The city transport authority is putting out a tender for unstaffed left-luggage rooms in its stations, and I want us to bid. We need a luggage storage robot arm on its own stand, complete with its gripper and one luggage box. A traveller puts a bag in the box at a hatch, and the arm stores it. Plan on 600 a year. Bags go up to 25 kg and 700 × 420 × 240 mm. The arm itself is to be rated at 50 kg at the tool face, counting everything that hangs there. Nobody should wait over half a minute for a bag.

The lockers are already fixed. They stand in a ring all round the arm, doors 2.0 m from its centre, shelves 0.8 to 1.9 m above the floor. Each opening is 560 wide, 480 high and 900 deep, with a plain flat shelf. Old floors mean a locker can lean up to two degrees any way, and the box still has to go in and stand properly. It should come back to the same spot within 2 mm. The foot gets a 600 mm square concrete pad that we may drill, and the goods lift limits the whole thing to 850 kg. Our cabinet feeds 200 V servo motors, and there is air at 6 bar. The tool face must be ISO 9409-1-80-6-M8, because they own other tools. Motors, gears and plugs need IP54. If the power fails, nothing may drop. People are kept out by a glazed cell.

The tender scores price and upkeep together, so think middle of the market, with wear parts their own technicians can order and change. We're a machine and sheet-metal shop with a sand foundry. We can hob gears but can't case-harden them or grind the teeth, and our mill travels about a metre; anything longer goes on the router.

The designer's answer:

**A box that must stand on a leaning shelf**

The lockers decide most of this. A four-axis palletising arm, which keeps its load level by linkage, would be cheaper, and I look at it first. But a fork that reaches 655 mm into the box and sits two degrees out of line with it needs 655 × tan 2° = 23 mm of room. I can give each tine only 3.5 to 7.5 mm of room in the front of the box. After setting the box down, the fork would jam. So the arm gets six axes and can match any lean.

The gripper comes next. Side clamps would have to work in the 30 mm left on each side of a 500 mm box. A hook on the front alone puts the whole overhang into thin sheet: 363 N of box and bag × 0.39 m = 142 N m. A fork under the box needs slots in the shelf, and the shelves are flat. I therefore raise the box's floor 62 mm above its lower edge and run two 25 mm steel tubes under it, through two keyholes in the front. The tines stay inside the box's own outline.

To hold the box on, each tine turns a quarter turn. A cone-tipped cross pin then draws the front toward two pads and sits behind the keyhole. Small air vanes of 3 N m do this, since air is there anyway. The vane's shaft floats in the tine, and two bushes carry the load.

The box is 500 × 420 × 780 mm outside, in 1.5 mm aluminium with a 3 mm front. One long side is open. The opening is 275 mm high, above a sill that stands 38 mm over the floor and keeps the bag in. Between the sill's lip and the far wall there are 479 mm. A rib stands under the floor, and its windows close in a V over each tine. Further back two gussets slope over the tines' outer sides in the same way. In plain slots the box could sit 3.5 mm to one side; on these slopes its own weight slides it to the middle.

**Reach and torque at two metres**

With the box home, its front is 327 mm ahead of the wrist centre, so the wrist must reach 1,673 mm from the swivel axis. The shoulder is 145 mm out and 1,390 mm above the floor, between the lowest and highest wrist positions, 983 and 2,083 mm with the fork turned so that the hand is above the tines. An 870 mm lower arm and a forearm of 1,025 mm with 210 mm offset stretch to 1,916 mm from the shoulder. At the top shelf that leaves 145 + √(1,916² − 693²) = 1,931 mm. To turn clear of the doors the wrist comes back to about 770 mm, which the elbow's fold allows. The controller must let a box turn only with the wrist at least that far back. The box's far corners then pass at 1,894 mm. A door leaning in two degrees is 2,320 × tan 2° = 81 mm nearer at the highest box's top, which leaves 25 mm.

The payload budget is gripper 13 kg, box 8 kg and 29 kg of bag. I take that bag, not the 25 kg one, for the drives.

- **Shoulder:** the payload brings 363 N × 2.25 m + 128 N × 1.8 m = 1,050 N m. I estimate the arm's own weight at another 1,600 at the lowest shelf, still to be weighed. The 4.4 kW motor gives 28.4 × 141 × 0.8 = 3,200 N m, and the reducer is rated at 3,136.
- **Elbow:** about 1,100 N m with the forearm near level, against 11.5 × 145 × 0.8 = 1,330.
- **Bend:** 363 × 0.72 + 128 × 0.28 = 300 N m, against 380.
- **Roll:** the same 300 with the box held out sideways, against 340. Neither this sum nor the bend's has the hand's own weight or a short bag at the box's far end yet. Both have to be added before release.
- **Flange:** a bag 100 mm off centre asks at most 29 N m, against 153.
- **Swivel:** no weight to lift. Its 1,960 N m rated and 4,900 peak go into starting and stopping.

Where to put the three wrist motors is a real choice. At the wrist they need no long shafts. But 3 × 7.6 kg × 9.81 × 1.05 m = 235 N m more on the elbow uses up its whole reserve. I put them above the elbow and drive through the forearm: a tube shaft for the bend, a solid shaft inside it for the flange, and a hollow reducer for the roll. The price is nine spur gears and six spiral mitres between motors and hand, each mitre with its own shim.

The lockers go all round, so the swivel needs ±180°, and a fixed stop would take some of that away. A dog on the turret instead pushes a pivoted lever, which swings 16.5° either way before it meets a polyurethane buffer. I estimate 106 kN on the buffer in a full-speed overrun, to be tested. The base's roof is 32 mm thick there. Whether roof and lugs bear that load is still to be worked out.

**Castings, and gears we can finish**

At 600 a year, sand patterns pay and die-casting tools for pieces this large would not. The base is grey iron and the turret ductile iron, low down where mass does little harm. The lower arm, elbow housing, forearm and wrist are aluminium A356, as iron at the same walls weighs 2.7 times as much. The forearm narrows to 100 mm outside on an 82 mm bore. There it sees 300 + 700 N × 0.41 m = 587 N m, about 11 MPa, or 33 at the elbow's peak of 3,360 N m, about three times its load of 1,100. Sand-cast A356-T6 endures about 60, so strength is not what sizes it. The lower arm is 1,153 mm long and too long for the mill. All its machining is therefore reached from its two broad sides, on the router. Screws bear on hard washers wherever steel meets cast aluminium under high preload.

The pedestal is a 500 mm square steel column with 8 mm walls between two welded plates. It is stress relieved before its top is faced. Eight M20 anchors hold it, and 7,800 N m of shoulder peak over six of them at 200 mm makes 6.5 kN each, or 9.2 kN on a corner one when the arm points diagonally. A covered hand hole lets a wrench in.

We can't case-harden or grind teeth, so spur gears are cut from 42CrMo4 as sold, hobbed on ground bores and gas nitrided. They get 0.15 mm of backlash. That play sits ahead of reducers of 80:1 or 81:1 at the wrist and 34.86:1 at the swivel, so little of it reaches the box. Spiral mitres, reducers, motors and bearings are bought in catalogue sizes, the reducers in cases with flanges made to order.

**Cables through a turning base**

The harness hangs in a free loop in the pedestal and rises through a sleeve in the swivel, 59 mm clear inside its end bushes. About 600 mm of it takes the twist, so half a turn means 300° per metre. From there it runs outside the arm, over guards and through saddles, where a technician can see and replace it. Encoder and gripper signals run in screened cables beside the motor wires.

**Building and servicing it**

The pedestal is anchored first. Turret and base are joined on the bench and bolted down together. Then come shoulder, lower arm, elbow and forearm, the two shafts as one unit from the front, the wrist motors, the hand and the fork. A motor comes off with four screws, a wrist motor with its pinion through a 100 mm hole. Its brake goes with it, so the arm must be hung up first. The box is set down, the lower arm leaned forward and the forearm brought level. A 1 t round sling from a mobile gantry, which lifts the exchange units too, is drawn tight about the forearm, a metre or more ahead of the shoulder. There arm and gripper pull with at most (1,600 + 230) N m / 1 m = 1.8 kN, and the brakes left in place hold the other joints. For a wrist motor the gripper's cable and hose are also unplugged, and the hand is turned until it hangs straight below the wrist, where its weight can't swing it. Grease nipples and plugs are on the outside.

**Where it stands against the brief**

- 50 kg at the tool face: met by estimate at shoulder and elbow, on rated torque at the locker positions. Bend and roll stay open until their sums are complete. The reducers' tilting ratings are to be confirmed with their supplier.
- 25 kg bag: met in the payload budget, with 29 kg, but open at bend and roll as above. Bag size: met, with 762 × 479 × 275 mm clear past the latch pins, which stand up through the floor when the fork is turned over.
- Locker opening: met, with 60 mm spare in width and height and 120 behind the box. The box must stand with its front at the shelf's edge, because the fork's screw heads dip about 7 mm below the shelf when the tines are lowered to unlatch.
- Doors at 2.0 m, shelves 0.8 to 1.9 m, all round: met at both ends of the stroke. The path between must still be checked for clashes.
- Two degrees of lean: met by the six axes, once each locker is taught. Leaning away, the top one asks 2,083 × tan 2° = 73 mm more reach, 1,746 of 1,931 mm. The box stays put with friction of only tan 2° = 0.035.
- Same spot within 2 mm: to be tested. Slopes that end up 0.2 mm high let the box stray 0.2 mm at rib and gussets, and 0.2 + 0.4 × 310 / 290 = 0.6 mm at its front. That is 1.3 mm from side to side and leaves 0.7 mm for the arm. The latch pins leave the box 3 mm of play off the pads, so the arm sets it down 3 mm short, lowers the tines and pushes it home with the pads. The tines alone droop about 2 mm under a full box, which teaching must allow for.
- Half a minute: to be tested. The top speeds, 178°/s and more, are for light loads, and a loaded arm is slowed.
- Foot: met in size, 500 mm square on the 600 mm pad. The anchors stand 100 mm from the pad's edge, and their hold must be worked out from its depth and grade. Mass: met, 734 kg by estimate against 850.
- Tool face: met, six M8 on an 80 mm circle with a 50 mm pilot. 200 V and 6 bar: met, motors and vanes are bought for them.
- IP54: to be tested on motors, gear rooms and plugs. The cable way through the swivel is open.
- Power failure: every motor has a spring brake, the box rests on the tines, and the valve keeps its position without current. Met in layout; brake hold is to be tested. If the air fails too, friction alone would keep the latches shut. A sprung ball in each tine's holder therefore drops into a dimple in the tine. Turning it out takes 40 N × 0.75 × 12.5 mm = 0.4 N m, where the latch pin's own weight asks less than 0.002 and the vane gives 3.
- Upkeep by their technicians: partly met. They can order and change motors and cables. The reducers' cases are made to order, and the bearings and mitres inside the arm are a workshop job. So we stock three units for them to swap whole: base and turret with the swivel reducer between them, as its bolts are reached only from below; the shoulder reducer; and everything from the elbow reducer outward, with shimmed mitres. A swap has to be tried, and the authority asked whether such units will do.
- Price: not costed, which must be done before we bid.

Some limits stay open until they are set in the controller and tried. The gripper cable has slack for this job's moves only. The controller must keep the gripper off the forearm at full bend, and the lower arm off the connector box at the far end of the shoulder's range. The edges of the forearm's scallops have to be filed by hand.

design.py (build123d, millimetres) builds the pieces and their assembly, and ends with product, the parts list, where each made piece names the folder of its shop programs. Its other words: bodies: what moves as one, the first standing still; joins: how the copies of a body hold; joints: a tree, each at 0 in the pose drawn; stops: copies that meet at the end of a range; couples: gears, screws, belts and cables; followers: pushed along until they touch; order: each copy with the way it comes from, and how far; show: about six seconds of the product at work; stands: false if it is held, hung or bolted down; mounted: what a wall, door or bench holds; pushed: stays until it is moved on; carries: the load of its use; yearly: how many are made in a year; spec: the ratings, loads, sizes and flows of such a product; drives: what moves each axis; tools: tool points with their payload; harnesses: wires and cables with their ends, holds and runs, cut to length; tolerances: datums, sizes and fits that matter, by piece. Part 1 of 5:

FILE: design.py
"""Six-axis 50 kg handling arm on a pedestal, with a fork gripper and the luggage box that it carries."""

import math
from bisect import bisect
from functools import cache
from itertools import accumulate
from typing import NamedTuple

from build123d import *


# ---------------------------------------------------------------- axes and pose
# In each link's frame x points forward, y to the robot's left and z up.
PEDESTAL_H = 850
SHOULDER_X, SHOULDER_Z = 145, 540
LOWER_ARM_L = 870
ELBOW_OFFSET = 210
FOREARM_L = 1025
FLANGE_L = 175
FORK_TILT = 30  # between the flange's axis and the tines
SWIVEL, LEAN, RISE, BEND = 50, -53, 12, -22

BASE = Pos(0, 0, PEDESTAL_H) * Rot(0, 0, 90)
TURRET = BASE * Rot(0, 0, SWIVEL)
SHOULDER = TURRET * Pos(SHOULDER_X, 0, SHOULDER_Z) * Rot(0, LEAN, 0)
ARM = SHOULDER * Plane.ZX.location  # x along the lower arm, y forward, z to the left
ELBOW = SHOULDER * Pos(0, 0, LOWER_ARM_L) * Rot(0, -RISE - LEAN, 0)
FOREARM = ELBOW * Pos(0, 0, ELBOW_OFFSET)
WRIST = FOREARM * Pos(FOREARM_L, 0, 0)
HAND = WRIST * Rot(0, BEND, 0)
FLANGE = HAND * Pos(FLANGE_L, 0, 0)
GRIPPER = FLANGE * Rot(0, FORK_TILT, 0)

# A spot is (y, z) along X, (z, x) along Y and (x, y) along Z.
AXES = {"X": Plane.YZ, "Y": Plane.ZX, "Z": Plane.XY}
CENTRE = [(0, 0)]

# ---------------------------------------------------------------- shop standards
DRAFT, BLEND = 1.5, 6
PLAY, PILOT_PLAY = 0.04, 0.1  # off the shaft of a slip fit, and off a large pilot
RING_PLAY = 0.02  # on a ground bore that a bearing floats or is bonded in; off a reducer's input shaft
KEY_PLAY = 0.07  # on the slot for a motor's key: the middle of D10, the free fit of DIN 6885
SLOT_ROOM = 0.5  # at each end of a dowel's slot
SEAT_RELIEF = 0.3  # off a shoulder beside the face that bears
EDGE_BREAK = 0.3  # of cut edges that a hand meets
TIGHT, PRESS = 0.01, 0.02  # interference: on a ground shaft up to 30 across (m5); on a larger one, and off a bore
LEAD_IN, MITRE_LEAD_IN = 0.5, 0.3
RAMP_L, RAMP_ANGLE = 2.5, 30
SHIM = 0.5  # nominal; picked from 0.2 to 0.8 in steps of 0.05 for each mitre's backlash and contact pattern, and clamped by a ring nut or an end screw
ZERO_PIN = 8  # a gauge pin enters two holes, or lies in two notches, only when their joint stands at zero
OVERRUN = 3  # degrees from the end of a range to its bumper
SHOULDER_RANGE, ELBOW_RANGE = (-90, 135), (-80, 161)
BUMPER_D, BUMPER_STUD, SHOULDER_BUMPER_H, ELBOW_BUMPER_H = 50, 15, 45, 20
REAM_SHORT = 0.6
TOOLING_HOLE = 6.6  # for the screws that hold a large casting on the mill
PITCH = {3: 0.5, 4: 0.7, 5: 0.8, 6: 1, 8: 1.25, 10: 1.5, 12: 1.75, 14: 1, 16: 2, 20: 2.5}  # M14 is fine
CLEAR = {3: 3.4, 4: 4.5, 5: 5.5, 6: 6.6, 8: 9, 10: 11, 12: 13.5, 16: 17.5, 20: 22}  # ISO 273
COUNTERBORE = {5: 10, 6: 11, 8: 15, 10: 18, 12: 20}
HEAD = {3: (5.5, 2.5), 4: (7, 3), 5: (8.5, 4), 6: (10, 5), 8: (13, 6), 10: (16, 8), 12: (18, 10), 16: (24, 14), 20: (30, 17)}  # ISO 4762
BEARINGS = {6001: (12, 28, 8), 6702: (15, 21, 4), 6901: (12, 24, 6), 6906: (30, 47, 9), 6910: (50, 72, 12)}
WASHERS = {8: (8.4, 16, 1.6), 10: (10.5, 18, 1.6), 12: (13, 24, 2.5), 16: (17, 30, 3), 20: (21, 37, 3)}  # ISO 7092 for M10, else ISO 7089; 300 HV
SEALING_RING = (10.2, 13.9, 1)  # DIN 7603 A 10x14
CIRCLIPS = {12: (11.5, 17, 1), 25: (23.9, 31, 1.2), 30: (28.6, 37, 1.5)}  # DIN 471: groove, outside, thickness
KEYS = {12: (4, 4, 12, 2.5), 30: (6, 4, 12, 2.5)}  # DIN 6885: width, height, length, depth in the shaft
LOCK_WASHER = (6.4, 11, 0.7)  # DIN 6798 A
CLINCH_HOLE = 8.7  # for a self-clinching nut M6
GASKET_T, GASKET_GAP = 1, 0.8  # free, and squeezed by a fifth
# Spur gears are never quenched: they are cut from 42CrMo4 as sold (30 HRC), finish-hobbed to grade 6 or 7 on their ground bores, and gas nitrided at 510 C.
BACKLASH = 0.15
POINTER, POINTER_T, POINTER_SCREWS = [(-13, -6), (12, -6), (17, 0), (12, 6), (-13, 6)], 3, [(-7, 0), (7, 0)]  # shows a joint's zero to the eye
K_FACTOR = 0.38  # all bends have an inner radius of one thickness


class Cut(NamedTuple):
    """A machined feature along an axis, from top to floor: face, pocket, seat, relief, counterbore, drill, ream or tap.
    size is a diameter, or (length, width, corner radius); cored is the hole that is there before;
    fine is the pitch of a fine thread; ramped is for a seat that an O-ring enters; turn swings a pocket about its spot."""
    name: str
    kind: str
    axis: str
    spots: list
    size: object
    top: float
    floor: float
    cored: float = 0
    fine: float = 0
    ramped: bool = False
    turn: float = 0

    @property
    def pitch(self):
        return self.fine or PITCH[self.size]

    @property
    def lead_in(self):
        """Depth and angle of a seat's chamfer."""
        return (RAMP_L, RAMP_ANGLE) if self.ramped else (LEAD_IN, 45)


class Turned(NamedTuple):
    """A turned shape along z: steps, grooves and recesses in the bore as (diameter, from, to), and the chamfer on each outer corner."""
    outer: list
    inner: list = []
    grooves: list = []
    chamfer: float = 0.5
    recesses: list = []


class Gear(NamedTuple):
    module: float
    teeth: int
    start: float
    end: float

    @property
    def blank(self):
        """The turned step that the teeth are cut in."""
        return (self.module * (self.teeth + 2), self.start, self.end)


class Mitre(NamedTuple):
    """A spiral mitre gear; front, back and hub are measured from the apex of its pitch cone, the hub with its shim."""
    module: float
    teeth: int
    face: float
    bore: float
    front: float
    back: float
    hub: float
    hub_d: float


class Motor(NamedTuple):
    square: float
    pilot: float
    circle: float
    bolt: int
    flange: float
    shaft: float
    shoulder: float
    reach: float
    key: float
    stack: float
    brake: float
    encoder: float
    socket: int = 23
    finned: bool = False
    rear_sockets: bool = False


def ring(d, count, start=0.0, about=(0, 0)):
    """Spots evenly spaced on a bolt circle."""
    turns = [math.radians(start + 360 * k / count) for k in range(count)]
    return [(about[0] + d / 2 * math.cos(t), about[1] + d / 2 * math.sin(t)) for t in turns]


def grid(us, vs):
    return [(u, v) for u in us for v in vs]


def around(spot, spots):
    return [(spot[0] + u, spot[1] + v) for u, v in spots]


def grease_ports(name, axis, spots, seat, end, skin=0):
    """Ports for DIN 71412 nipples and DIN 908 plugs, M10x1, drilled through to a grease room; a cast skin gets a spot face."""
    way = math.copysign(1, end - seat)
    spot_faces = [Cut(f"spot faces of {name}", "counterbore", axis, spots, 18, seat - way * skin, seat)] if skin else []
    return [*spot_faces, Cut(f"ways of {name}", "drill", axis, spots, 9, seat, end), Cut(name, "tap", axis, spots, 10, seat, seat + way * 13, fine=1)]


def clip_groove(shaft, face, way):
    """The groove of a circlip that bears on a face and lies toward way from it."""
    d, _, thick = CIRCLIPS[shaft]
    return (d, *sorted((face, face + way * (thick + 0.1))))


def keyseat(shaft, z):
    width, _, length, depth = KEYS[shaft]
    return Cut("keyseat", "pocket", "X", [(0, z)], (width, length, width / 2), shaft / 2 + TIGHT, shaft / 2 - depth)


def dowel_slot(spot, size, top, floor, pilot=(0, 0), axis="Z"):
    """A slot that points at the pilot or dowel which places the piece, so that its own dowel only sets the angle."""
    angle = math.degrees(math.atan2(spot[1] - pilot[1], spot[0] - pilot[0]))
    return Cut("dowel slot", "pocket", axis, [spot], (size + 2 * SLOT_ROOM, size, size / 2), top, floor, turn=angle)


def keyway(shaft):
    """Width of a hub's keyway, and its reach from the axis."""
    width, height, _, depth = KEYS[shaft]
    return width, shaft / 2 - depth + height + 0.3


def setback(thick, angle=90):
    """From a bend's line in the flat to the corner in which the undersides of its two legs meet."""
    turn = math.radians(abs(angle))
    return (2 if angle > 0 else 1) * thick * math.tan(turn / 2) - turn * (1 + K_FACTOR) * thick / 2


# ---------------------------------------------------------------- motors: 180 and 130 servo flanges
SWIVEL_MOTOR = Motor(180, 114.3, 200, 12, 18, 35, 20, 79, 10, 110, 62, 44, socket=40)
SHOULDER_MOTOR = SWIVEL_MOTOR._replace(stack=160, finned=True)
ELBOW_MOTOR = Motor(130, 110, 145, 8, 12, 22, 20, 58, 6, 112, 48, 30)
WRIST_MOTOR = ELBOW_MOTOR._replace(stack=100, socket=17, rear_sockets=True)
MOTOR_KEY_RISE = 2.5
SOCKET_L, COUPLING_L, ENCODER_PLUG = 16, 10, 12
ANGLED_PLUGS = {40: (1.5, 46, 48, 55), 23: (1, 28, 34, 42), 17: (1, 21, 28, 34), 12: (1, 15, 25, 28)}  # thread: pitch, across, height of the bend, length of the outlet

# ---------------------------------------------------------------- pedestal
TOP_W, TOP_T, TOP_R = 560, 22, 20
TOP_STOCK = 3  # the welded pedestal is stress relieved at 600 C, and its top then faced flat within 0.1
COLUMN_W, COLUMN_WALL, COLUMN_R = 500, 8, 30
SOLE_T = 25
COLUMN_L = PEDESTAL_H - TOP_T - SOLE_T
TOP_HOLE, SOLE_HOLE = (340, 340, 25), 300
HAND_HOLE, HAND_HOLE_AT, HATCH_LAP, HATCH_T = (260, 220, 30), (0, 170), 26, 3  # a torque wrench reaches the floor anchors through it
HATCH_SCREWS = grid((-144, 144), (HAND_HOLE_AT[1] - 90, HAND_HOLE_AT[1] + 90))
COLUMN_CUTS = [
    Cut("hand hole", "pocket", "X", [HAND_HOLE_AT], HAND_HOLE, COLUMN_W / 2, COLUMN_W / 2 - COLUMN_WALL - 1),
    Cut("cover screws", "tap", "X", HATCH_SCREWS, 6, COLUMN_W / 2, COLUMN_W / 2 - COLUMN_WALL - 3)]
ANCHORS = [spot for spot in grid((-200, 0, 200), (-200, 0, 200)) if spot != (0, 0)]  # 6.5 kN each at the shoulder's peak torque
FOOT_BOLTS = grid((-200, 200), (-165, 165)) + grid((-120, 120), (-195, 195))
FOOT_DOWELS = grid([0], (-214, 214))
PEDESTAL_EARTH, BASE_EARTH, BOND_EARTH = (-268, -30), (-335, 20), (-335, 95)
TOP_FACING = [Cut(f"foot seat, {name}", "face", "Z", CENTRE, (TOP_W + 2, TOP_W + 2, 0), top, floor) for name, top, floor in (("roughing", TOP_STOCK, 0.3), ("finishing", 0.3, 0))]
PEDESTAL_TOP_CUTS = [
    Cut("earth screw", "tap", "Z", [PEDESTAL_EARTH], 6, 0, -TOP_T - 3),
    Cut("foot bolts", "tap", "Z", FOOT_BOLTS, 20, 0, -TOP_T - 6),
    Cut("dowels", "ream", "Z", FOOT_DOWELS, 10 - PRESS, 0, -TOP_T - 1)]

# ---------------------------------------------------------------- base
FOOT_W, FOOT_T, FOOT_R, FOOT_SEAT = 456, 30, 55, 27
BASE_H = 196
BASE_CONE = [(0, 20), (206, 20), (205, 30), (197, 33), (193, 42), (181, BASE_H + 3), (0, BASE_H + 3)]
BASE_CEILING, BASE_FLOOR = 135, 148
BASE_ROOM = [(0, -40), (176, -40), (180, -3), (171, BASE_CEILING), (33, BASE_CEILING), (33, 150), (134, 150), (140, 156), (139, 203), (136, 235), (0, 235)]
PANEL_X, PANEL_W, PANEL_H, PANEL_T = -378, 280, 205, 4
PANEL_FACE = PANEL_X - GASKET_GAP - PANEL_T
WINDOW_W, WINDOW_H = 244, 173
WINDOW_SILL = (PANEL_H - WINDOW_H) / 2
ROOF_T, ROOF_SLOPE_X = 32, (-355, -315)  # behind the battery board the connector box's roof thickens to carry the stop lugs
PANEL_SCREWS = [s for s in grid((-131, 0, 131), (8, PANEL_H / 2, PANEL_H - 8)) if s != (0, PANEL_H / 2)]
# The swivel's stop: 3 degrees past either end of the range the turret's dog has swung the lever against a buffer. An overrun of 720 J
# squeezes that by half, with 106 kN; the dog, which shears at 179 kN, then bears 78, and the turret stands at 192 degrees.
STOP_LUG, STOP_LUG_TOP = [(-312, 51), (-296, 51), (-302, 72), (-198, 102), (-194, 121), (-312, 121)], 238
STOP_PIVOT, STOP_SEAT, STOP_L, STOP_W, STOP_H, STOP_EYE, STOP_SWING = (-340, 0), 208, 159, 30, 30, 48, 16.5
PIVOT_D, PIVOT_L, PIVOT_STUD, PIVOT_HEAD, PIVOT_SUNK = 20, 40, (16, 22), (30, 14), 18  # ISO 7379; the shoulder stands in a bore of the base
STOP_LEVER_CUTS = [Cut("room for the head", "pocket", "Z", CENTRE, PIVOT_HEAD[0] + 2, STOP_H, PIVOT_L - PIVOT_SUNK - 0.3), Cut("pivot", "ream", "Z", CENTRE, PIVOT_D, STOP_H, -1)]
BUFFER_L, BUFFER_T, BUFFER_AT, ANGLE_T, ANGLE_LEG, BUFFER_SCREWS = 70, 40, 99, 6, 20, grid((-20, 20), [10])
BUFFER_SEAT, BUFFER_LEDGE = STOP_W / 2 + BUFFER_T + ANGLE_T, STOP_LUG_TOP - ANGLE_T
STOP_DOG, DOG_SEAT = (200, 0), 241
SWIVEL_CASE_BOLTS, SWIVEL_CASE_SEAT = ring(316, 12, 15), 138
SWIVEL_PILOT = 290
SLEEVE_D, SLEEVE_SCREWS = 75, ring(94, 4, 45)
BRIDGE_SCREWS = grid([-100], (-12, 12))
BASE_RIB = [(0, FOOT_T - 2), (224, FOOT_T - 2), (183, BASE_H - 8), (0, BASE_H - 8)]
SWIVEL_ZERO = (-250, -30)  # the stop lever is swung aside for the gauge pin
# Grease goes in under the reducer, rises through it, the spur gears and the pinion's bearing, and leaves under the motor.
SWIVEL_INLET, SWIVEL_INLET_X = (0, 159), 181


def at_buffer(side, spots):
    """Spots about the middle of a buffer's seat, along the swung stop lever and away from it."""
    return around(STOP_PIVOT, [tuple(Vector(BUFFER_AT + u, side * (BUFFER_SEAT + v)).rotate(Axis.Z, side * STOP_SWING))[:2] for u, v in spots])


BASE_CUTS = [
    Cut("foot", "face", "Z", [(-78, 0)], (624, 464, 0), -3.5, 0),
    Cut("bridge seat", "pocket", "Z", [(-112, 0)], (56, 56, 10), BASE_CEILING - 1, BASE_CEILING + 1),
    Cut("locating edge", "pocket", "Z", [(FOOT_W / 2 + 7, 0)], (18, 120, 9), -3.5, FOOT_T + 1),
    Cut("reducer bolt seats", "counterbore", "Z", SWIVEL_CASE_BOLTS, COUNTERBORE[12], 118, SWIVEL_CASE_SEAT),
    Cut("dowel", "ream", "Z", FOOT_DOWELS[:1], 10, 0, 14),
    dowel_slot(FOOT_DOWELS[1], 10, 0, 14, FOOT_DOWELS[0]),
    Cut("earth screws", "tap", "Z", [BASE_EARTH, BOND_EARTH], 6, 0, WINDOW_SILL + 3),
    Cut("reducer face", "pocket", "Z", CENTRE, 366, 208, BASE_H, 274),
    Cut("reducer pilot", "seat", "Z", CENTRE, SWIVEL_PILOT, BASE_H, 166, 278, ramped=True),
    Cut("sleeve face", "pocket", "Z", CENTRE, 116, 151, BASE_FLOOR, 64),
    Cut("sleeve pilot", "seat", "Z", CENTRE, SLEEVE_D, BASE_FLOOR, BASE_CEILING - 1, 64),
    Cut("stop lever seat", "pocket", "Z", [STOP_PIVOT], STOP_EYE + 10, STOP_SEAT + 3, STOP_SEAT),
    Cut("stop pivot bore", "seat", "Z", [STOP_PIVOT], PIVOT_D, STOP_SEAT, STOP_SEAT - PIVOT_SUNK),
    *[Cut("buffer ledge", "pocket", "Z", at_buffer(side, [(0, 6)]), (BUFFER_L + 12, ANGLE_LEG + 12, 6), STOP_LUG_TOP, BUFFER_LEDGE, turn=side * STOP_SWING) for side in (1, -1)],
    *[Cut("buffer seat", "pocket", "Z", at_buffer(side, [(0, -8)]), (BUFFER_L + 12, 16, 6), STOP_LUG_TOP, STOP_SEAT - 1, turn=side * STOP_SWING) for side in (1, -1)],
    Cut("foot bolt seats", "pocket", "Z", FOOT_BOLTS, 42, FOOT_T + 1, FOOT_SEAT, CLEAR[20]),
    Cut("foot bolts", "drill", "Z", FOOT_BOLTS, CLEAR[20], 0, FOOT_SEAT + 1),
    Cut("reducer bolts", "drill", "Z", SWIVEL_CASE_BOLTS, CLEAR[12], BASE_H, SWIVEL_CASE_SEAT - 1),
    Cut("sleeve screws", "tap", "Z", SLEEVE_SCREWS, 8, BASE_FLOOR, BASE_CEILING - 3),
    Cut("bridge screws", "tap", "Z", BRIDGE_SCREWS, 8, 150, BASE_CEILING - 2),
    Cut("stop pivot", "tap", "Z", [STOP_PIVOT], PIVOT_STUD[0], STOP_SEAT - PIVOT_SUNK, STOP_SEAT - PIVOT_SUNK - PIVOT_STUD[1] - 4),
    Cut("buffer screws", "tap", "Z", at_buffer(1, BUFFER_SCREWS) + at_buffer(-1, BUFFER_SCREWS), 6, BUFFER_LEDGE, BUFFER_LEDGE - 12),
    Cut("zero hole", "ream", "Z", [SWIVEL_ZERO], ZERO_PIN, PANEL_H, PANEL_H - 9),
    *grease_ports("grease inlet", "X", [SWIVEL_INLET], SWIVEL_INLET_X, 134, 5),
    Cut("panel face", "face", "X", [(0, PANEL_H / 2)], (300, 224, 0), PANEL_X - 10, PANEL_X),
    Cut("panel screws", "tap", "X", PANEL_SCREWS, 5, PANEL_X, PANEL_X + 11)]

# The panel's spots are (y, z).
POWER_SOCKET, POWER_SIZE = (-92, 72), (44, 91, 85)  # width, height, length of a hood of size 16B; screws on 32 x 103
ENCODER_SOCKET, ENCODER_SIZE = (-17, 68), (44, 58, 60)  # size 6B; screws on 32 x 70
TOOL_SOCKET, TOOL_SOCKET_D, TOOL_PLUG_L = (60, 66), 30, 100
TOOL_BARREL, TOOL_THREAD, TOOL_SOCKET_SCREWS = 28.6, 31.75, grid((-14.7, 14.7), (-14.7, 14.7))  # MIL-DTL-5015, size 20
INSERT_L, GLAND_L, BATTERY_DEPTH = 20, 24, 22
AIR_INLETS, UNION_HOLE = grid((-65, -105), [157]), 14.5
BATTERY, BATTERY_SIZE = (67, 121), (56, 34)
BATTERY_SCREWS = grid((-34, 34), (-15, 15))
BOARD_AT, BOARD_SIZE, BOARD_T, STANDOFF_L = (76, 166), (72, 40), 1.6, 8
BOARD_SCREWS = grid((-15, 15), (-15, 15))
PANEL_EARTH, EARTH_STUD = (108, 84), (6, 16)  # a flush-head stud on a spot kept free of powder


def hood_screws(size, about=(0, 0)):
    return [(about[0] + u * (size[0] / 2 - 6), about[1] + v * (size[1] / 2 + 6)) for u, v in grid((-1, 1), (-1, 1))]


HOOD_SCREWS = hood_screws(POWER_SIZE, POWER_SOCKET) + hood_screws(ENCODER_SIZE, ENCODER_SOCKET)
SOCKET_SCREWS = around(TOOL_SOCKET, TOOL_SOCKET_SCREWS) + around(BATTERY, BATTERY_SCREWS)
PANEL_CUTS = [
    Cut("hood screws", "tap", "Z", HOOD_SCREWS, 4, 0, PANEL_T + 2),
    Cut("socket screws", "tap", "Z", SOCKET_SCREWS, 3, 0, PANEL_T + 2),
    Cut("earth stud", "drill", "Z", [PANEL_EARTH], EARTH_STUD[0], 0, PANEL_T + 1),
    Cut("stand-offs", "drill", "Z", around(BOARD_AT, BOARD_SCREWS), 4.2, 0, PANEL_T + 1)]

# ---------------------------------------------------------------- swivel drive
CARRIER_TOP = 260
SWIVEL_RATIO = 33.86  # the reducer's 34.86, less one, as the motor rides on the carrier
CENTRE_TEETH, SWIVEL_PINION_TEETH = Gear(2, 86, 0, 18), Gear(2, 24, 0, 20)
SWIVEL_MOTOR_AT, SWIVEL_MOTOR_Z = ring(CENTRE_TEETH.module * (CENTRE_TEETH.teeth + SWIVEL_PINION_TEETH.teeth), 1, 120)[0], 462
CARRIER_BOLTS = ring(216, 12, 150)[:5] + ring(216, 12, 330)[:5]
CARRIER_DOWEL = ring(216, 1, 300)
CENTRE_GEAR_Z, CENTRE_GEAR_SCREWS = 262, ring(108, 6)
CENTRE_GEAR = Turned([(176, 0, 18)], [(90, 0, 18)])
CENTRE_GEAR_CUTS = [
    Cut("screw seats", "counterbore", "Z", CENTRE_GEAR_SCREWS, COUNTERBORE[6], 18, 11),
    Cut("screws", "drill", "Z", CENTRE_GEAR_SCREWS, CLEAR[6], 11, -1)]
SWIVEL_PINION_Z, PINION_BEARING_Z = 261, 345
SWIVEL_PINION = Turned([(52, 0, 76), (56, 76, 84), (50 + PRESS, 84, 98), (49, 98, 178)], [(15, 0, 39), (9, 39, 122), (35 + PLAY, 122, 178)], [(42, 20, 38)])
SWIVEL_PINION_CUTS = [Cut("key slot", "pocket", "X", [(0, 156)], (SWIVEL_MOTOR.key + KEY_PLAY, 68, 5), 25, 14)]
CABLE_SLEEVE = Turned([(SLEEVE_D - PLAY, -13, 0), (112, 0, 6), (SLEEVE_D, 6, 156)], [(67, -13, 156)], chamfer=1)
CABLE_SLEEVE_CUTS = [Cut("screws", "drill", "Z", SLEEVE_SCREWS, CLEAR[8], 0, 7)]
SWIVEL_O_RINGS = (254, 184)

# ---------------------------------------------------------------- turret
TURRET_DISC = [(0, 245), (232, 245), (245, 258), (245, 287), (232, 300), (0, 300)]
TURRET_HUB = [(0, 220), (176, 220), (177, 258), (200, 258), (200, 287), (155, 307), (0, 307)]
TURRET_ROOM = [(0, 186), (140, 190), (140, 256), (94, 257), (93, 283), (42, 284), (42, 385), (30, 397), (0, 398)]
SKIRT_Z = 232
RIB_X, RIB_W, RIB_END, RIB_TOP = 107, 50, 235, 330
PAD_HOLES = grid((272, 312), (-RIB_X, RIB_X))
SHOULDER_AT = (SHOULDER_Z, SHOULDER_X)
DRUM_D, DRUM_FACE, SHOULDER_MOTOR_Y = 360, -65, 5
TURRET_LEG = [(280, 55), (280, 235), (320, 262), (430, 322), (540, 318), (540, 20), (400, 50)]
SHOULDER_PILOT, SHOULDER_CASE_BOLTS = 284, ring(306, 16, 11.25)
TURRET_BRACKET_Z, TURRET_BRACKET_SCREWS = 312, grid([-182], (-18, 30))
BUMPER_AT, BUMPER_SEAT = (-RIB_X, -195), RIB_TOP - 8
FRONT_BUMPER_AT, FRONT_BUMPER_SEAT = (-133, 330), 185
SHOULDER_ZERO, SHOULDER_POINTER = (203, 52), (194, 36)  # from the shoulder's axis, along the upright arm and forward
SHOULDER_PORTS, SHOULDER_PORT_Y = [(SHOULDER_Z + 122, SHOULDER_X + 36), (SHOULDER_Z - 60, SHOULDER_X + 115)], -2
SWIVEL_OUTLET, TOWER_Y = (402, -43), 168
TURRET_TOOLING = Cut("tooling holes", "drill", "Z", [(-170, -140), (-170, 140), (170, 140), (205, -90)], TOOLING_HOLE, 252, 296)
TURRET_CUTS = [
    Cut("skirt", "face", "Z", [(20, 0)], (404, 364, 0), 223, SKIRT_Z),
    Cut("carrier pilot", "seat", "Z", CENTRE, SWIVEL_PILOT, SKIRT_Z, CARRIER_TOP, 180, ramped=True),
    Cut("seal seat", "seat", "Z", CENTRE, 95, 283, 296, 82),
    Cut("carrier bolts", "tap", "Z", CARRIER_BOLTS, 12, CARRIER_TOP, CARRIER_TOP + 25),
    dowel_slot(*CARRIER_DOWEL, 10, CARRIER_TOP, CARRIER_TOP + 12),
    Cut("seat of the stop dog", "pocket", "Z", around(STOP_DOG, [(4, 0)]), (52, 64, 9), SKIRT_Z, DOG_SEAT),
    Cut("stop dog", "tap", "Z", [STOP_DOG], 20, DOG_SEAT, DOG_SEAT + 39),
    Cut("swivel motor face", "face", "Z", [(-54, 116)], (244, 230, 40), SWIVEL_MOTOR_Z + 9, SWIVEL_MOTOR_Z),
    Cut("swivel motor pilot", "seat", "Z", [SWIVEL_MOTOR_AT], SWIVEL_MOTOR.pilot, SWIVEL_MOTOR_Z, SWIVEL_MOTOR_Z - 7, 96),
    Cut("pinion bearing", "seat", "Z", [SWIVEL_MOTOR_AT], 72, 364, PINION_BEARING_Z - 1, 62),
    Cut("bracket seat", "pocket", "Z", [(-192, 6)], (52, 104, 10), TURRET_BRACKET_Z + 5, TURRET_BRACKET_Z),
    Cut("bumper seat", "pocket", "Z", [BUMPER_AT], BUMPER_D + 6, RIB_TOP, BUMPER_SEAT),
    Cut("swivel motor screws", "tap", "Z", ring(SWIVEL_MOTOR.circle, 4, 45, SWIVEL_MOTOR_AT), 12, SWIVEL_MOTOR_Z, SWIVEL_MOTOR_Z - 21),
    Cut("bracket screws", "tap", "Z", TURRET_BRACKET_SCREWS, 8, TURRET_BRACKET_Z, TURRET_BRACKET_Z - 16),
    Cut("bumper", "tap", "Z", [BUMPER_AT], 10, BUMPER_SEAT, BUMPER_SEAT - BUMPER_STUD - 3),
    Cut("swivel zero hole", "ream", "Z", [SWIVEL_ZERO], ZERO_PIN, 290, 256),
    Cut("accessory holes in the disc", "tap", "Z", ring(420, 24, 75)[:3], 12, 293, 273),
    Cut("front bumper seat", "pocket", "Y", [(FRONT_BUMPER_AT[1] + 2, FRONT_BUMPER_SEAT + 10)], (72, 20, 9), FRONT_BUMPER_AT[0] - 30, FRONT_BUMPER_AT[0] + 27),
    Cut("reducer face", "pocket", "Y", [SHOULDER_AT], 364, DRUM_FACE - 4, DRUM_FACE, 268),
    Cut("reducer pilot", "seat", "Y", [SHOULDER_AT], SHOULDER_PILOT, DRUM_FACE, -30, 268, ramped=True),
    Cut("right pads", "face", "Y", grid([292], (-RIB_X, RIB_X)), (80, 56, 0), -RIB_END - 4, -RIB_END),
    Cut("reducer bolts", "tap", "Y", around(SHOULDER_AT, SHOULDER_CASE_BOLTS), 12, DRUM_FACE, DRUM_FACE + 24),
    Cut("right lifting holes", "tap", "Y", PAD_HOLES, 12, -RIB_END, -RIB_END + 20),
    Cut("shoulder motor face", "face", "Y", [SHOULDER_AT], (200, 200, 40), SHOULDER_MOTOR_Y + 4, SHOULDER_MOTOR_Y),
    Cut("left pads", "face", "Y", grid([292], (-RIB_X, RIB_X)), (80, 56, 0), RIB_END + 4, RIB_END),
    Cut("shoulder motor pilot", "seat", "Y", [SHOULDER_AT], SHOULDER_MOTOR.pilot, SHOULDER_MOTOR_Y, -3),
    Cut("input seal", "seat", "Y", [SHOULDER_AT], 72, -3, -24),
    Cut("input bore", "pocket", "Y", [SHOULDER_AT], 62, -24, -30),
    Cut("shoulder motor screws", "tap", "Y", ring(SHOULDER_MOTOR.circle, 4, 45, SHOULDER_AT), 12, SHOULDER_MOTOR_Y, SHOULDER_MOTOR_Y - 21),
    Cut("left lifting holes", "tap", "Y", PAD_HOLES, 12, RIB_END, RIB_END - 20),
    Cut("accessory holes", "tap", "Y", ring(326, 16, -45, SHOULDER_AT)[:4], 10, 0, -15),
    Cut("shoulder zero hole", "ream", "Y", around(SHOULDER_AT, [SHOULDER_ZERO]), ZERO_PIN, 0, -29),
    Cut("accessory hole in the lug", "tap", "Y", around(SHOULDER_AT, [(SHOULDER_ZERO[0], 7)]), 6, 0, -12),
    Cut("pointer screws", "tap", "Y", around(SHOULDER_AT, around(SHOULDER_POINTER, POINTER_SCREWS)), 4, 0, -11),
    *grease_ports("shoulder grease ports", "Y", SHOULDER_PORTS, SHOULDER_PORT_Y, -34, 2),
    *grease_ports("swivel grease outlet", "Y", [SWIVEL_OUTLET], TOWER_Y + 4, TOWER_Y - 20, 4)]
TURRET_STUD = Cut("front bumper", "tap", "X", [FRONT_BUMPER_AT], 10, FRONT_BUMPER_SEAT, FRONT_BUMPER_SEAT - BUMPER_STUD - 3)

# ---------------------------------------------------------------- lower arm: rows of x, y0, y1, z0, z1, fullness, parting
ARM_PARTING, ARM_INNER, ARM_WALL, ARM_FULL = -190, -160, 14, (7, 4.5)
HUB_R, TIP_R = 148, 135
ARM_ROWS = [(x, y0, y1, z0, ARM_INNER, ARM_FULL, ARM_PARTING) for x, y0, y1, z0 in [
    (-HUB_R, -HUB_R, HUB_R, -238), (60, -140, 140, -243), (140, -118, 120, -250), (230, -102, 100, -255), (340, -94, 90, -256),
    (540, -98, 84, -256), (660, -110, 84, -252), (760, -124, 108, -242), (820, -133, 128, -235), (LOWER_ARM_L + TIP_R, -TIP_R, TIP_R, -230)]]
ARM_ROOM_ROWS = [(x, y0, y1, z0, ARM_INNER - ARM_WALL - 6, (5, 4), -202) for x, y0, y1, z0 in [
    (30, -124, 124, -226), (140, -102, 104, -235), (230, -86, 84, -240), (340, -78, 74, -241), (540, -82, 68, -241), (660, -94, 68, -237), (760, -108, 92, -228), (860, -116, 112, -220)]]
CORE_HOLES, CORE_HOLE_D = [(305, 4), (600, -20)], 78
ARM_SCOOPS = [(335, 5), (240, 10)]  # radius about the elbow, depth: room for the wrist motors
ARM_LUG = (255, -128)
DOG_FACE = [tuple(Vector(FRONT_BUMPER_AT[1] + v - SHOULDER_Z, FRONT_BUMPER_SEAT + SHOULDER_BUMPER_H - SHOULDER_X).rotate(Axis.Z, -SHOULDER_RANGE[1] - OVERRUN))[:2] for v in (-23, 23)]
ARM_DOG, ARM_DOG_Z = [(152, 22), (240, 22), (240, 78), *DOG_FACE, (152, 58)], -115  # it meets the front bumper
ARM_PLATE, ARM_PLATE_AT, ARM_PLATE_Z, NAME_PLATE_T = (52, 56, 2), (386, -4), ARM_INNER + 2, 1.5
ELBOW_ZERO = (-160, 22)  # from the elbow's axis, with the forearm square to the lower arm
SHOULDER_BOSS_Z, SHOULDER_OUTPUT_Z, SHOULDER_OUTPUT_D, SHOULDER_BOLTS = -149, -155, 245, ring(180, 12, 15)
ELBOW_BOSS_Z, ELBOW_OUTPUT_Z, ELBOW_OUTPUT_D, ELBOW_BOLTS = -133, -139, 200, ring(145, 12, 15)
HUB_DOWEL = [(45, 0)]
HUB_SEAT, ELBOW_HUB_SEAT = -188, -174
ARM_TIP = (LOWER_ARM_L, 0)
GUARDS, GUARD_Z, GUARD_L, GUARD_W, GUARD_LIP = [(235, 0), (510, -6)], -258, 200, 136, 24
SADDLE_D, SADDLE_W, SADDLE_T, SADDLE_SCREWS = 35, 24, 2, grid([0], (-28, 28))
GUARD_SCREWS, GUARD_SADDLE = grid((-60, 60), (-42, 42)), (84, 0)
GUARD_BOSSES = [s for g in GUARDS for s in around(g, GUARD_SCREWS)]
ARM_TOOLING = Cut("tooling holes", "drill", "Z", [s for hole in CORE_HOLES for s in around(hole, [(-20, 5), (4, 0)])], TOOLING_HOLE, GUARD_Z + 1, -230)
LOWER_ARM_CUTS = [
    Cut("stop face", "pocket", "Z", [(ARM_LUG[0], -170)], (76, 16, 8), ARM_PARTING + 18, ARM_PARTING - 29),
    Cut("shoulder boss", "pocket", "Z", CENTRE, 290, SHOULDER_BOSS_Z + 4, SHOULDER_BOSS_Z),
    Cut("shoulder pilot", "seat", "Z", CENTRE, SHOULDER_OUTPUT_D, SHOULDER_BOSS_Z, SHOULDER_OUTPUT_Z),
    Cut("elbow boss", "pocket", "Z", [ARM_TIP], 256, ELBOW_BOSS_Z + 5, ELBOW_BOSS_Z),
    Cut("elbow pilot", "seat", "Z", [ARM_TIP], ELBOW_OUTPUT_D, ELBOW_BOSS_Z, ELBOW_OUTPUT_Z),
    Cut("shoulder bolts", "drill", "Z", SHOULDER_BOLTS, CLEAR[16], SHOULDER_OUTPUT_Z, HUB_SEAT - 1),
    Cut("elbow bolts", "drill", "Z", around(ARM_TIP, ELBOW_BOLTS), CLEAR[12], ELBOW_OUTPUT_Z, ELBOW_HUB_SEAT - 1),
    dowel_slot(*HUB_DOWEL, 10, SHOULDER_OUTPUT_Z, SHOULDER_OUTPUT_Z - 12),
    dowel_slot(*around(ARM_TIP, HUB_DOWEL), 10, ELBOW_OUTPUT_Z, ELBOW_OUTPUT_Z - 12, ARM_TIP),
    Cut("shoulder zero hole", "pocket", "Z", [SHOULDER_ZERO], ZERO_PIN, ARM_DOG_Z, ARM_DOG_Z - 14),
    Cut("pointer screws", "tap", "Z", around(SHOULDER_POINTER, POINTER_SCREWS), 4, ARM_DOG_Z, ARM_DOG_Z - 11),
    Cut("elbow zero hole", "ream", "Z", around(ARM_TIP, [ELBOW_ZERO]), ZERO_PIN, ARM_INNER - 9, ARM_INNER - 23),
    Cut("shoulder bolt seats", "pocket", "Z", SHOULDER_BOLTS, WASHERS[16][1] + 2, HUB_SEAT - 6, HUB_SEAT),
    Cut("elbow bolt seats", "pocket", "Z", around(ARM_TIP, ELBOW_BOLTS), WASHERS[12][1] + 2, HUB_SEAT - 6, ELBOW_HUB_SEAT),
    Cut("guard bosses", "pocket", "Z", GUARD_BOSSES, 28, GUARD_Z - 3, GUARD_Z),
    Cut("room for the clinch nuts", "pocket", "Z", around(GUARDS[1], around(GUARD_SADDLE, SADDLE_SCREWS)), 22, GUARD_Z, GUARD_Z + 7),
    Cut("guard screws", "tap", "Z", GUARD_BOSSES, 6, GUARD_Z, GUARD_Z + 11)]

# ---------------------------------------------------------------- elbow housing
ELBOW_DRUM_D, ELBOW_FACE, ELBOW_MOTOR_Y = 284, -60, -15
ELBOW_PILOT, ELBOW_CASE_BOLTS = 240, ring(260, 16, 11.25)
ROLL_AT = (0, ELBOW_OFFSET)
PLATE_X, CASE_X, CASE_FRONT, NOSE_X = 65, 80, 156, 225
CASE_OUTLINE = [(0, 144), (123, 139), (123, -139), (-6, -144), (-10, -75), (-159, -69), (-159, 69)]  # about the forearm's axis
CASE_LEFT, CASE_TOP = 120, 355
BOSS_X, BOSS_Z, BOSS_Y = (104, 156), (139, 238), -218  # the boss for the elbow's bumpers and the harness bracket
ELBOW_BUMPER_Y, FOLDED_BUMPER_X, OPENED_BUMPER_Z = -192, 130, 213
ELBOW_LOBES, LOBE_Y = [[(-80, 92), (-150, 88), (-171, 55), (-172, -20), (-156, -70), (-98, -130), (-60, -90)], [(20, -120), (55, -147), (114, -140), (120, -100), (95, -55)]], (-22, -46)
LOBE_PAD, LOBE_BOSSES, LOBE_HOLES = (-135, 56), [(-152, -6), (-140, -36)], [(-113, -89), (-98, -109)]
ELBOW_NOSE = [(0, 140), (119, 140), (119, 170), (116, 196), (106, 212), (105, NOSE_X + 7), (0, NOSE_X + 7)]
ELBOW_WEB = [(-60, 120), (20, 160), (115, 212), (200, 212), (200, 84), (-60, 84)]
ROLL_MOTOR_AT, BEND_MOTOR_AT, FLANGE_MOTOR_AT = WRIST_MOTORS = [(-90, 0), (54, 72), (54, -72)]
WRIST_MOTOR_SCREWS = [s for m in WRIST_MOTORS for s in ring(WRIST_MOTOR.circle, 4, 45, m)]
PLATE_SCREWS = [(111, 0), (-40, 113), (-1, -106), *grid((22, 86), (-131, 131)), *grid([-150], (-25, 25)), *grid([112], (-100, 100))]  # their seats keep a wall to the motors' pilots
PLATE_DOWELS = [(111, 40), (-90, 90)]
GEAR_ROOM = [(8, 122), (102, 120), (102, -120), (6, -122), (5, -52), (-139, -49), (-139, 55)]
ROLL_PILOT, ROLL_CASE_BOLTS = 160, ring(184, 12, 15)
HARNESS_BRACKET_SCREWS = grid((166, 226), (116, 144))
TOOL_BRACKET_SCREWS = grid((ELBOW_OFFSET + 42, ELBOW_OFFSET + 108), (106, 134))
TOP_SADDLE = (115, 50)
PINION_WAY = 100
ELBOW_PORTS, CASE_NIPPLE, CASE_OUTLET = [(-98, -18), (-45, -92)], (ELBOW_OFFSET - 92, 120), (-32, 82)
ELBOW_HOUSING_CUTS = [
    Cut("reducer face", "pocket", "Y", CENTRE, 288, ELBOW_FACE - 4, ELBOW_FACE, 224),
    Cut("reducer pilot", "seat", "Y", CENTRE, ELBOW_PILOT, ELBOW_FACE, -35, 224, ramped=True),
    Cut("boss", "face", "Y", [(sum(BOSS_Z) / 2, sum(BOSS_X) / 2)], (110, 60, 0), BOSS_Y - 4, BOSS_Y),
    Cut("lower bumper seat", "pocket", "Y", [(BOSS_Z[0] - 10, FOLDED_BUMPER_X)], (20, 80, 9), BOSS_Y, ELBOW_BUMPER_Y + 27),
    Cut("rear bumper seat", "pocket", "Y", [(OPENED_BUMPER_Z, BOSS_X[0] - 10)], (80, 20, 9), BOSS_Y, ELBOW_BUMPER_Y + 27),
    Cut("reducer bolts", "tap", "Y", ELBOW_CASE_BOLTS, 10, ELBOW_FACE, ELBOW_FACE + 24),
    Cut("harness bracket screws", "tap", "Y", HARNESS_BRACKET_SCREWS, 6, BOSS_Y, BOSS_Y + 12),
    Cut("motor face", "face", "Y", [(0, -35.5)], (380, 230, 40), ELBOW_MOTOR_Y + 4, ELBOW_MOTOR_Y),
    Cut("left pad", "face", "Y", [(ELBOW_OFFSET, 115)], (290, 96, 0), CASE_LEFT + 4, CASE_LEFT),
    Cut("motor pilot", "seat", "Y", CENTRE, ELBOW_MOTOR.pilot, ELBOW_MOTOR_Y, ELBOW_MOTOR_Y - 6),
    Cut("input seal", "seat", "Y", CENTRE, 47, ELBOW_MOTOR_Y - 6, -30),
    Cut("input bore", "pocket", "Y", CENTRE, 39, -30, -36),
    Cut("motor screws", "tap", "Y", ring(ELBOW_MOTOR.circle, 4, 45), 8, ELBOW_MOTOR_Y, -37),
    Cut("tool bracket screws", "tap", "Y", TOOL_BRACKET_SCREWS, 6, CASE_LEFT, CASE_LEFT - 12),
    *grease_ports("elbow grease ports", "Y", ELBOW_PORTS, ELBOW_MOTOR_Y, -37),
    Cut("accessory holes", "tap", "Y", ring(30, 4, 45, LOBE_PAD) + ring(18, 3, 0, LOBE_BOSSES[0]) + LOBE_HOLES, 6, ELBOW_MOTOR_Y, ELBOW_MOTOR_Y - 9),
    Cut("pointer screws", "tap", "Y", around(LOBE_BOSSES[1], [spot[::-1] for spot in POINTER_SCREWS]), 4, ELBOW_MOTOR_Y, ELBOW_MOTOR_Y - 11),
    Cut("zero hole", "ream", "Y", [ELBOW_ZERO], ZERO_PIN, LOBE_Y[0], LOBE_Y[1] - 1),
    *grease_ports("gear case grease port", "Y", [CASE_NIPPLE], CASE_LEFT, CASE_LEFT - 27),
    Cut("nose", "face", "X", [ROLL_AT], (224, 224, 0), NOSE_X + 7, NOSE_X),
    Cut("roll reducer pilot", "seat", "X", [ROLL_AT], ROLL_PILOT, NOSE_X, 183, 146, ramped=True),
    Cut("roll reducer bolts", "tap", "X", around(ROLL_AT, ROLL_CASE_BOLTS), 8, NOSE_X, NOSE_X - 20),
    Cut("plate face", "face", "X", [(63.5, ELBOW_OFFSET)], (150, 380, 40), CASE_X - 8, CASE_X),
    Cut("plate face, right wing", "face", "X", [(-80, ELBOW_OFFSET + 54)], (250, 240, 40), CASE_X - 8, CASE_X),
    Cut("room for the flange pinion", "pocket", "X", around(ROLL_AT, [FLANGE_MOTOR_AT]), PINION_WAY, CASE_X, CASE_X + 20, 90),
    Cut("plate screws", "tap", "X", around(ROLL_AT, PLATE_SCREWS), 6, CASE_X, CASE_X + 14),
    Cut("plate dowels", "ream", "X", around(ROLL_AT, PLATE_DOWELS), 6 - PRESS, CASE_X, CASE_X + 8),
    Cut("saddle seat", "face", "Z", [TOP_SADDLE], (100, 120, 0), CASE_TOP + 5, CASE_TOP),
    Cut("saddle screws", "tap", "Z", around(TOP_SADDLE, SADDLE_SCREWS), 6, CASE_TOP, CASE_TOP - 12)]
ELBOW_STUDS = [
    Cut("lower bumper", "tap", "Z", [(FOLDED_BUMPER_X, ELBOW_BUMPER_Y)], 10, BOSS_Z[0], BOSS_Z[0] + BUMPER_STUD + 3),
    Cut("rear bumper", "tap", "X", [(ELBOW_BUMPER_Y, OPENED_BUMPER_Z)], 10, BOSS_X[0], BOSS_X[0] + BUMPER_STUD + 3)]
MOTOR_PLATE_T = CASE_X - PLATE_X
MOTOR_PLATE_CUTS = [
    Cut("motor pilots", "seat", "Z", WRIST_MOTORS, WRIST_MOTOR.pilot, 0, 6, PINION_WAY),
    Cut("screw seats", "counterbore", "Z", PLATE_SCREWS, COUNTERBORE[6], 0, 7),
    dowel_slot(PLATE_DOWELS[1], 6, 0, MOTOR_PLATE_T + 0.5, PLATE_DOWELS[0]),
    Cut("screws", "drill", "Z", PLATE_SCREWS, CLEAR[6], 7, MOTOR_PLATE_T + 1),
    Cut("dowel", "ream", "Z", PLATE_DOWELS[:1], 6, 0, MOTOR_PLATE_T + 1),
    Cut("grease outlet", "tap", "Z", [CASE_OUTLET], 10, 0, MOTOR_PLATE_T + 4, fine=1),
    Cut("motor screws", "tap", "Z", WRIST_MOTOR_SCREWS, 8, 0, MOTOR_PLATE_T + 3)]

# ---------------------------------------------------------------- wrist drive line; z is the distance along the forearm
ROLL_RATIO, BEND_RATIO, FLANGE_RATIO = 80, 81, 80
PINION_L = 43
# The wheels grow by five teeth from the plate inward, so that each pinion passes clear of the wheels before its own.
ROLL_TEETH, BEND_TEETH, FLANGE_TEETH = WHEELS = [Gear(1.5, teeth, 0, 12) for teeth in (68, 63, 58)]
END_PINION_TEETH, MID_PINION_TEETH, FLANGE_PINION_TEETH = PINIONS = [Gear(1.5, 52, 0, 12), Gear(1.5, 57, 16, 28), Gear(1.5, 62, 0, 12)]
PINION_BORE, PINION_KEYWAY = [(WRIST_MOTOR.shaft + PLAY, 0, PINION_L)], (WRIST_MOTOR.key, WRIST_MOTOR.shaft / 2 + MOTOR_KEY_RISE + 0.3)
END_PINION, FLANGE_PINION = [Turned([teeth.blank, (36, 12, PINION_L)], PINION_BORE) for teeth in (END_PINION_TEETH, FLANGE_PINION_TEETH)]
MID_PINION = Turned([(36, 0, 16), MID_PINION_TEETH.blank, (36, 28, PINION_L)], PINION_BORE)
FLANGE_GEAR_X, BEND_GEAR_X, ROLL_GEAR_X, REAR_BEARING_X, ROLL_INPUT_X = 85, 101.5, 116, 123, 172
FLANGE_GEAR = Turned([FLANGE_TEETH.blank, (20, 12, 15)], [(12, 0, 15)], chamfer=0.3)
BEND_GEAR_L = REAR_BEARING_X - BEND_GEAR_X
BEND_GEAR = Turned([BEND_TEETH.blank, (40, 12, BEND_GEAR_L - 1), (36, BEND_GEAR_L - 1, BEND_GEAR_L)], [(30, 0, BEND_GEAR_L)])  # the last step meets only the bearing's inner ring
SPRING_GAP, SPRING_H = 2, 2.3  # the wave spring draws both long shafts back against the front bearing's shoulder, which places the mitres
REAR_SEAT = REAR_BEARING_X - ROLL_GEAR_X + BEARINGS[6906][2] + SPRING_GAP
ROLL_GEAR = Turned([ROLL_TEETH.blank, (80, 12, 56)], [(47 + RING_PLAY, 0, REAR_SEAT), (43, REAR_SEAT, 50), (47, 50, 56)])
ROLL_GEAR_SCREWS = ring(66, 6)
ROLL_GEAR_CUTS = [
    Cut("screw seats", "counterbore", "Z", ROLL_GEAR_SCREWS, COUNTERBORE[5], 0, 24),
    Cut("screws", "drill", "Z", ROLL_GEAR_SCREWS, CLEAR[5], 24, 57)]
LARGE_MITRE, SMALL_MITRE, SPIRAL = Mitre(3.5, 20, 12, 30, 33, 45, 52, 40), Mitre(2.5, 16, 8, 12, 12, 26, 27.5, 20), 35
# A ring nut clamps each large mitre and its shim against the shoulder behind them, an end screw and washer each small one.
# The thread's relief reaches 1.5 under a large mitre, and a small mitre stands 1 past its shaft's end, so every shim is clamped.
# On the input shafts of the bend and flange reducers the keyed mitres are a push fit, as a press would load the reducers' bearings.
NUT_PITCH, NUT_T, NUT_END, NUT_NECK = 1, 5, SMALL_MITRE.hub, LARGE_MITRE.front + 1.5  # the last two from the apex
RING_NUT = Turned([(38, 0, NUT_T)], [(LARGE_MITRE.bore, 0, NUT_T)], chamfer=0.3)
RING_NUT_THREAD = Cut("thread", "tap", "Z", CENTRE, LARGE_MITRE.bore, 0, NUT_T, fine=NUT_PITCH)
RING_NUT_CUTS = [Cut("notches for a pin socket", "pocket", "Z", ring(RING_NUT.outer[0][0], 4, 45), 4, NUT_T, NUT_T / 2)]
SHAFT_TIP, MITRE_WASHER = SMALL_MITRE.front + 1, (4.5, 16, 2)  # the first from the apex


def nut_end(apex):
    """The threaded step of a shaft that carries a large mitre."""
    return (LARGE_MITRE.bore, apex - NUT_NECK, apex - NUT_END)

def nut_relief(apex):
    return (LARGE_MITRE.bore - 1.6 * NUT_PITCH, apex - NUT_NECK, apex - NUT_NECK + 2 * NUT_PITCH)


def end_hole(apex):
    """The thread in the end of a shaft that carries a small mitre."""
    return Cut("end screw", "tap", "Z", CENTRE, 4, apex - SHAFT_TIP, apex - SHAFT_TIP - 11)


TUBE_START, TUBE_END, TUBE_BORE = 98, FOREARM_L - NUT_END, 22
FRONT_BEARING_X = FOREARM_L - LARGE_MITRE.hub - BEARINGS[6906][2]
# Both ends of the inner shaft run in seats that are ground in one holding with the tube's own journals: the nose bearing is bonded against
# a shoulder and places the shaft, the nested one floats. Only the steady bearing sits in the drawn bore, in a tolerance ring.
# With it at mid-span the two shafts whirl together at 5500 rpm; they run at 3375 and 3520.
NESTED_BEARING_X, STEADY_BEARING_X, NOSE_BEARING_X = FLANGE_GEAR_X + 15 + SHIM, 548, TUBE_END - BEARINGS[6901][2]
NESTED_SHOULDER = NESTED_BEARING_X + BEARINGS[6901][2]
BEND_SHAFT = Turned([(30 + TIGHT, TUBE_START, REAR_BEARING_X + 9), (32, REAR_BEARING_X + 9, FRONT_BEARING_X), (30 + TIGHT, FRONT_BEARING_X, FOREARM_L - NUT_NECK), nut_end(FOREARM_L)],
                    [(24 + RING_PLAY, TUBE_START, NESTED_SHOULDER + 1), (TUBE_BORE, NESTED_SHOULDER + 1, NOSE_BEARING_X), (24 + RING_PLAY, NOSE_BEARING_X, TUBE_END)],
                    [clip_groove(30, BEND_GEAR_X, -1), nut_relief(FOREARM_L)], 0.3)
FLANGE_SHAFT = Turned([(12 + TIGHT, 82, NESTED_SHOULDER), (14.5, NESTED_SHOULDER, NESTED_SHOULDER + 4), (16, NESTED_SHOULDER + 4, STEADY_BEARING_X),
                       (15 - RING_PLAY, STEADY_BEARING_X, NOSE_BEARING_X - 4), (14.5, NOSE_BEARING_X - 4, NOSE_BEARING_X), (12 + TIGHT, NOSE_BEARING_X, FOREARM_L - SHAFT_TIP)],
                      [], [clip_groove(12, FLANGE_GEAR_X, -1)], 0.3)
LARGE_KEY_AT, SMALL_KEY_AT = 41.5, 20.5  # from the apex
BEND_SHAFT_KEYS, FLANGE_SHAFT_KEYS = (116, FOREARM_L - LARGE_KEY_AT), (91.5, FOREARM_L - SMALL_KEY_AT)
BEND_SHAFT_CUTS = [keyseat(30, z) for z in BEND_SHAFT_KEYS]
FLANGE_SHAFT_CUTS = [*(keyseat(12, z) for z in FLANGE_SHAFT_KEYS), end_hole(FOREARM_L)]

# ---------------------------------------------------------------- forearm; its own x and y lie on the diagonals
ROLL_OUTPUT_X, ROLL_OUTPUT_D, ROLL_BOLTS = 262, 140, ring(86, 8, 22.5)
FOREARM_X, SCALLOP_X, SCALLOP_W, WRIST_JOINT_X, FOREARM_D, ROOT_D = 335, 420, 52, 930, 100, 160
FOREARM_BOLTS = grid((-64, 64), (-11, 11)) + grid((-11, 11), (-64, 64))
FOREARM_DOWEL = ring(128, 1, 45)
HUB_SHOULDER = FOREARM_X - SEAT_RELIEF  # the forearm bears only on the spigot's face, through which its bolts pass
ROLL_HUB = Turned([(ROOT_D, 257, HUB_SHOULDER), (148 - PILOT_PLAY, HUB_SHOULDER, FOREARM_X + 4)], [(ROLL_OUTPUT_D, 257, ROLL_OUTPUT_X), (50, ROLL_OUTPUT_X, 277), (106, 277, FOREARM_X + 4)], chamfer=1)
ROLL_HUB_CUTS = [
    Cut("reducer bolts", "drill", "Z", ROLL_BOLTS, CLEAR[10], 277, ROLL_OUTPUT_X - 1),
    Cut("forearm bolts", "tap", "Z", FOREARM_BOLTS, 8, FOREARM_X + 4, FOREARM_X - 18),
    Cut("dowel", "ream", "Z", FOREARM_DOWEL, 6 - PRESS, FOREARM_X + 4, FOREARM_X - 4),
    Cut("zero notch", "pocket", "Z", ring(ROOT_D, 1, 45), ZERO_PIN, 257, 267)]
FOREARM_TAPER = [(ROOT_D / 2, 395), (72, 450), (59, 520), (FOREARM_D / 2, 620)]
FOREARM_BORE = 82
FOREARM_PADS, ROOT_PAD_X = (610, 820), 358
ROOT_PAD_CUTS = [Cut("pointer holes", "tap", "X", grid((-8, 8), [ROOT_PAD_X]), 5, ROOT_D / 2 + 2, ROOT_D / 2 - 8)]
WRIST_FLANGE_W, WRIST_FLANGE_T, WRIST_BOLT_CIRCLE, COLLAR_D, COLLAR_SEAT, NECK_BORE = 104, 16, 120, 88, 6, 78
WRIST_DOWEL_CIRCLE, WRIST_DOWEL_TURN = 103, 13
FOREARM_CUTS = [
    Cut("root face", "face", "Z", CENTRE, (176, 176, 0), FOREARM_X - 7, FOREARM_X),
    Cut("root pilot", "seat", "Z", CENTRE, 148, FOREARM_X, FOREARM_X + 4, FOREARM_BORE - 4),
    Cut("root bolts", "drill", "Z", FOREARM_BOLTS, CLEAR[8], FOREARM_X + 4, SCALLOP_X + 1),
    dowel_slot(*FOREARM_DOWEL, 6, FOREARM_X + 4, FOREARM_X + 14),
    Cut("wrist face", "face", "Z", CENTRE, (148, 148, 0), WRIST_JOINT_X + 7, WRIST_JOINT_X),
    Cut("carrier pilot", "seat", "Z", CENTRE, COLLAR_D, WRIST_JOINT_X, WRIST_JOINT_X - COLLAR_SEAT, FOREARM_BORE - 4),
    Cut("bolt seats", "relief", "Z", CENTRE, 148, WRIST_JOINT_X - WRIST_FLANGE_T, WRIST_JOINT_X - WRIST_FLANGE_T - 8, FOREARM_D + 1),
    Cut("wrist bolts", "drill", "Z", ring(WRIST_BOLT_CIRCLE, 4), CLEAR[10], WRIST_JOINT_X, WRIST_JOINT_X - WRIST_FLANGE_T - 1),
    Cut("wrist dowels", "ream", "Z", ring(WRIST_DOWEL_CIRCLE, 2, WRIST_DOWEL_TURN), 8 - PRESS, WRIST_JOINT_X, WRIST_JOINT_X - 10),
    *[Cut("scallop", "pocket", "X", [(0, SCALLOP_X + 80)], (SCALLOP_W, 160, 6.5), side * 80, side * 55) for side in (1, -1)],
    *[Cut("scallop", "pocket", "Y", [(SCALLOP_X + 80, 0)], (160, SCALLOP_W, 6.5), side * 80, side * 55) for side in (1, -1)]]
COLLAR_BAND, COLLAR_SEAT_BAND = 0.03, 0.015  # plus or minus, on the carrier's collar and on each of its seats: the wrist's flanges close and still hold it
SNAP_RING, SNAP_RING_X = (43.6, 48.2, 1.5), FRONT_BEARING_X + BEARINGS[6906][2]  # the front bearing's outer ring slides in its seat, and this shuts it in
BEARING_CARRIER = Turned([(COLLAR_D - PLAY, WRIST_JOINT_X - COLLAR_SEAT, WRIST_JOINT_X + COLLAR_SEAT), (64, WRIST_JOINT_X + COLLAR_SEAT, SNAP_RING_X + 4)],
                         [(52, WRIST_JOINT_X - COLLAR_SEAT, FRONT_BEARING_X - 5), (43, FRONT_BEARING_X - 5, FRONT_BEARING_X), (47 + RING_PLAY, FRONT_BEARING_X, SNAP_RING_X + 4)],
                         recesses=[(SNAP_RING[1], SNAP_RING_X, SNAP_RING_X + SNAP_RING[2] + 0.1)])

# ---------------------------------------------------------------- wrist, about the wrist centre
NECK_X = WRIST_JOINT_X - FOREARM_L
WRIST_BARREL = [(0, -66), (84, -66), (90, -57), (90, -46), (86, -42), (62, -39), (56, -33), (56, 38), (47, 50), (0, 50)]
BEND_FACE, BEND_PILOT, BEND_CASE_BOLTS = -58, 120, ring(158, 12, 15)
BEND_OUTPUT_Y, BEND_OUTPUT_D, BEND_BOLTS = -120, 130, ring(100, 12, 15)
MITRE_PORT_Z = 50  # sunk, so that the hand sweeps over nipple and plug
CARTRIDGE_D, CARTRIDGE_SCREWS, TRUNNION_SCREWS, TRUNNION_FACE = 45, ring(56, 4, 45), ring(64, 4, 45), 44
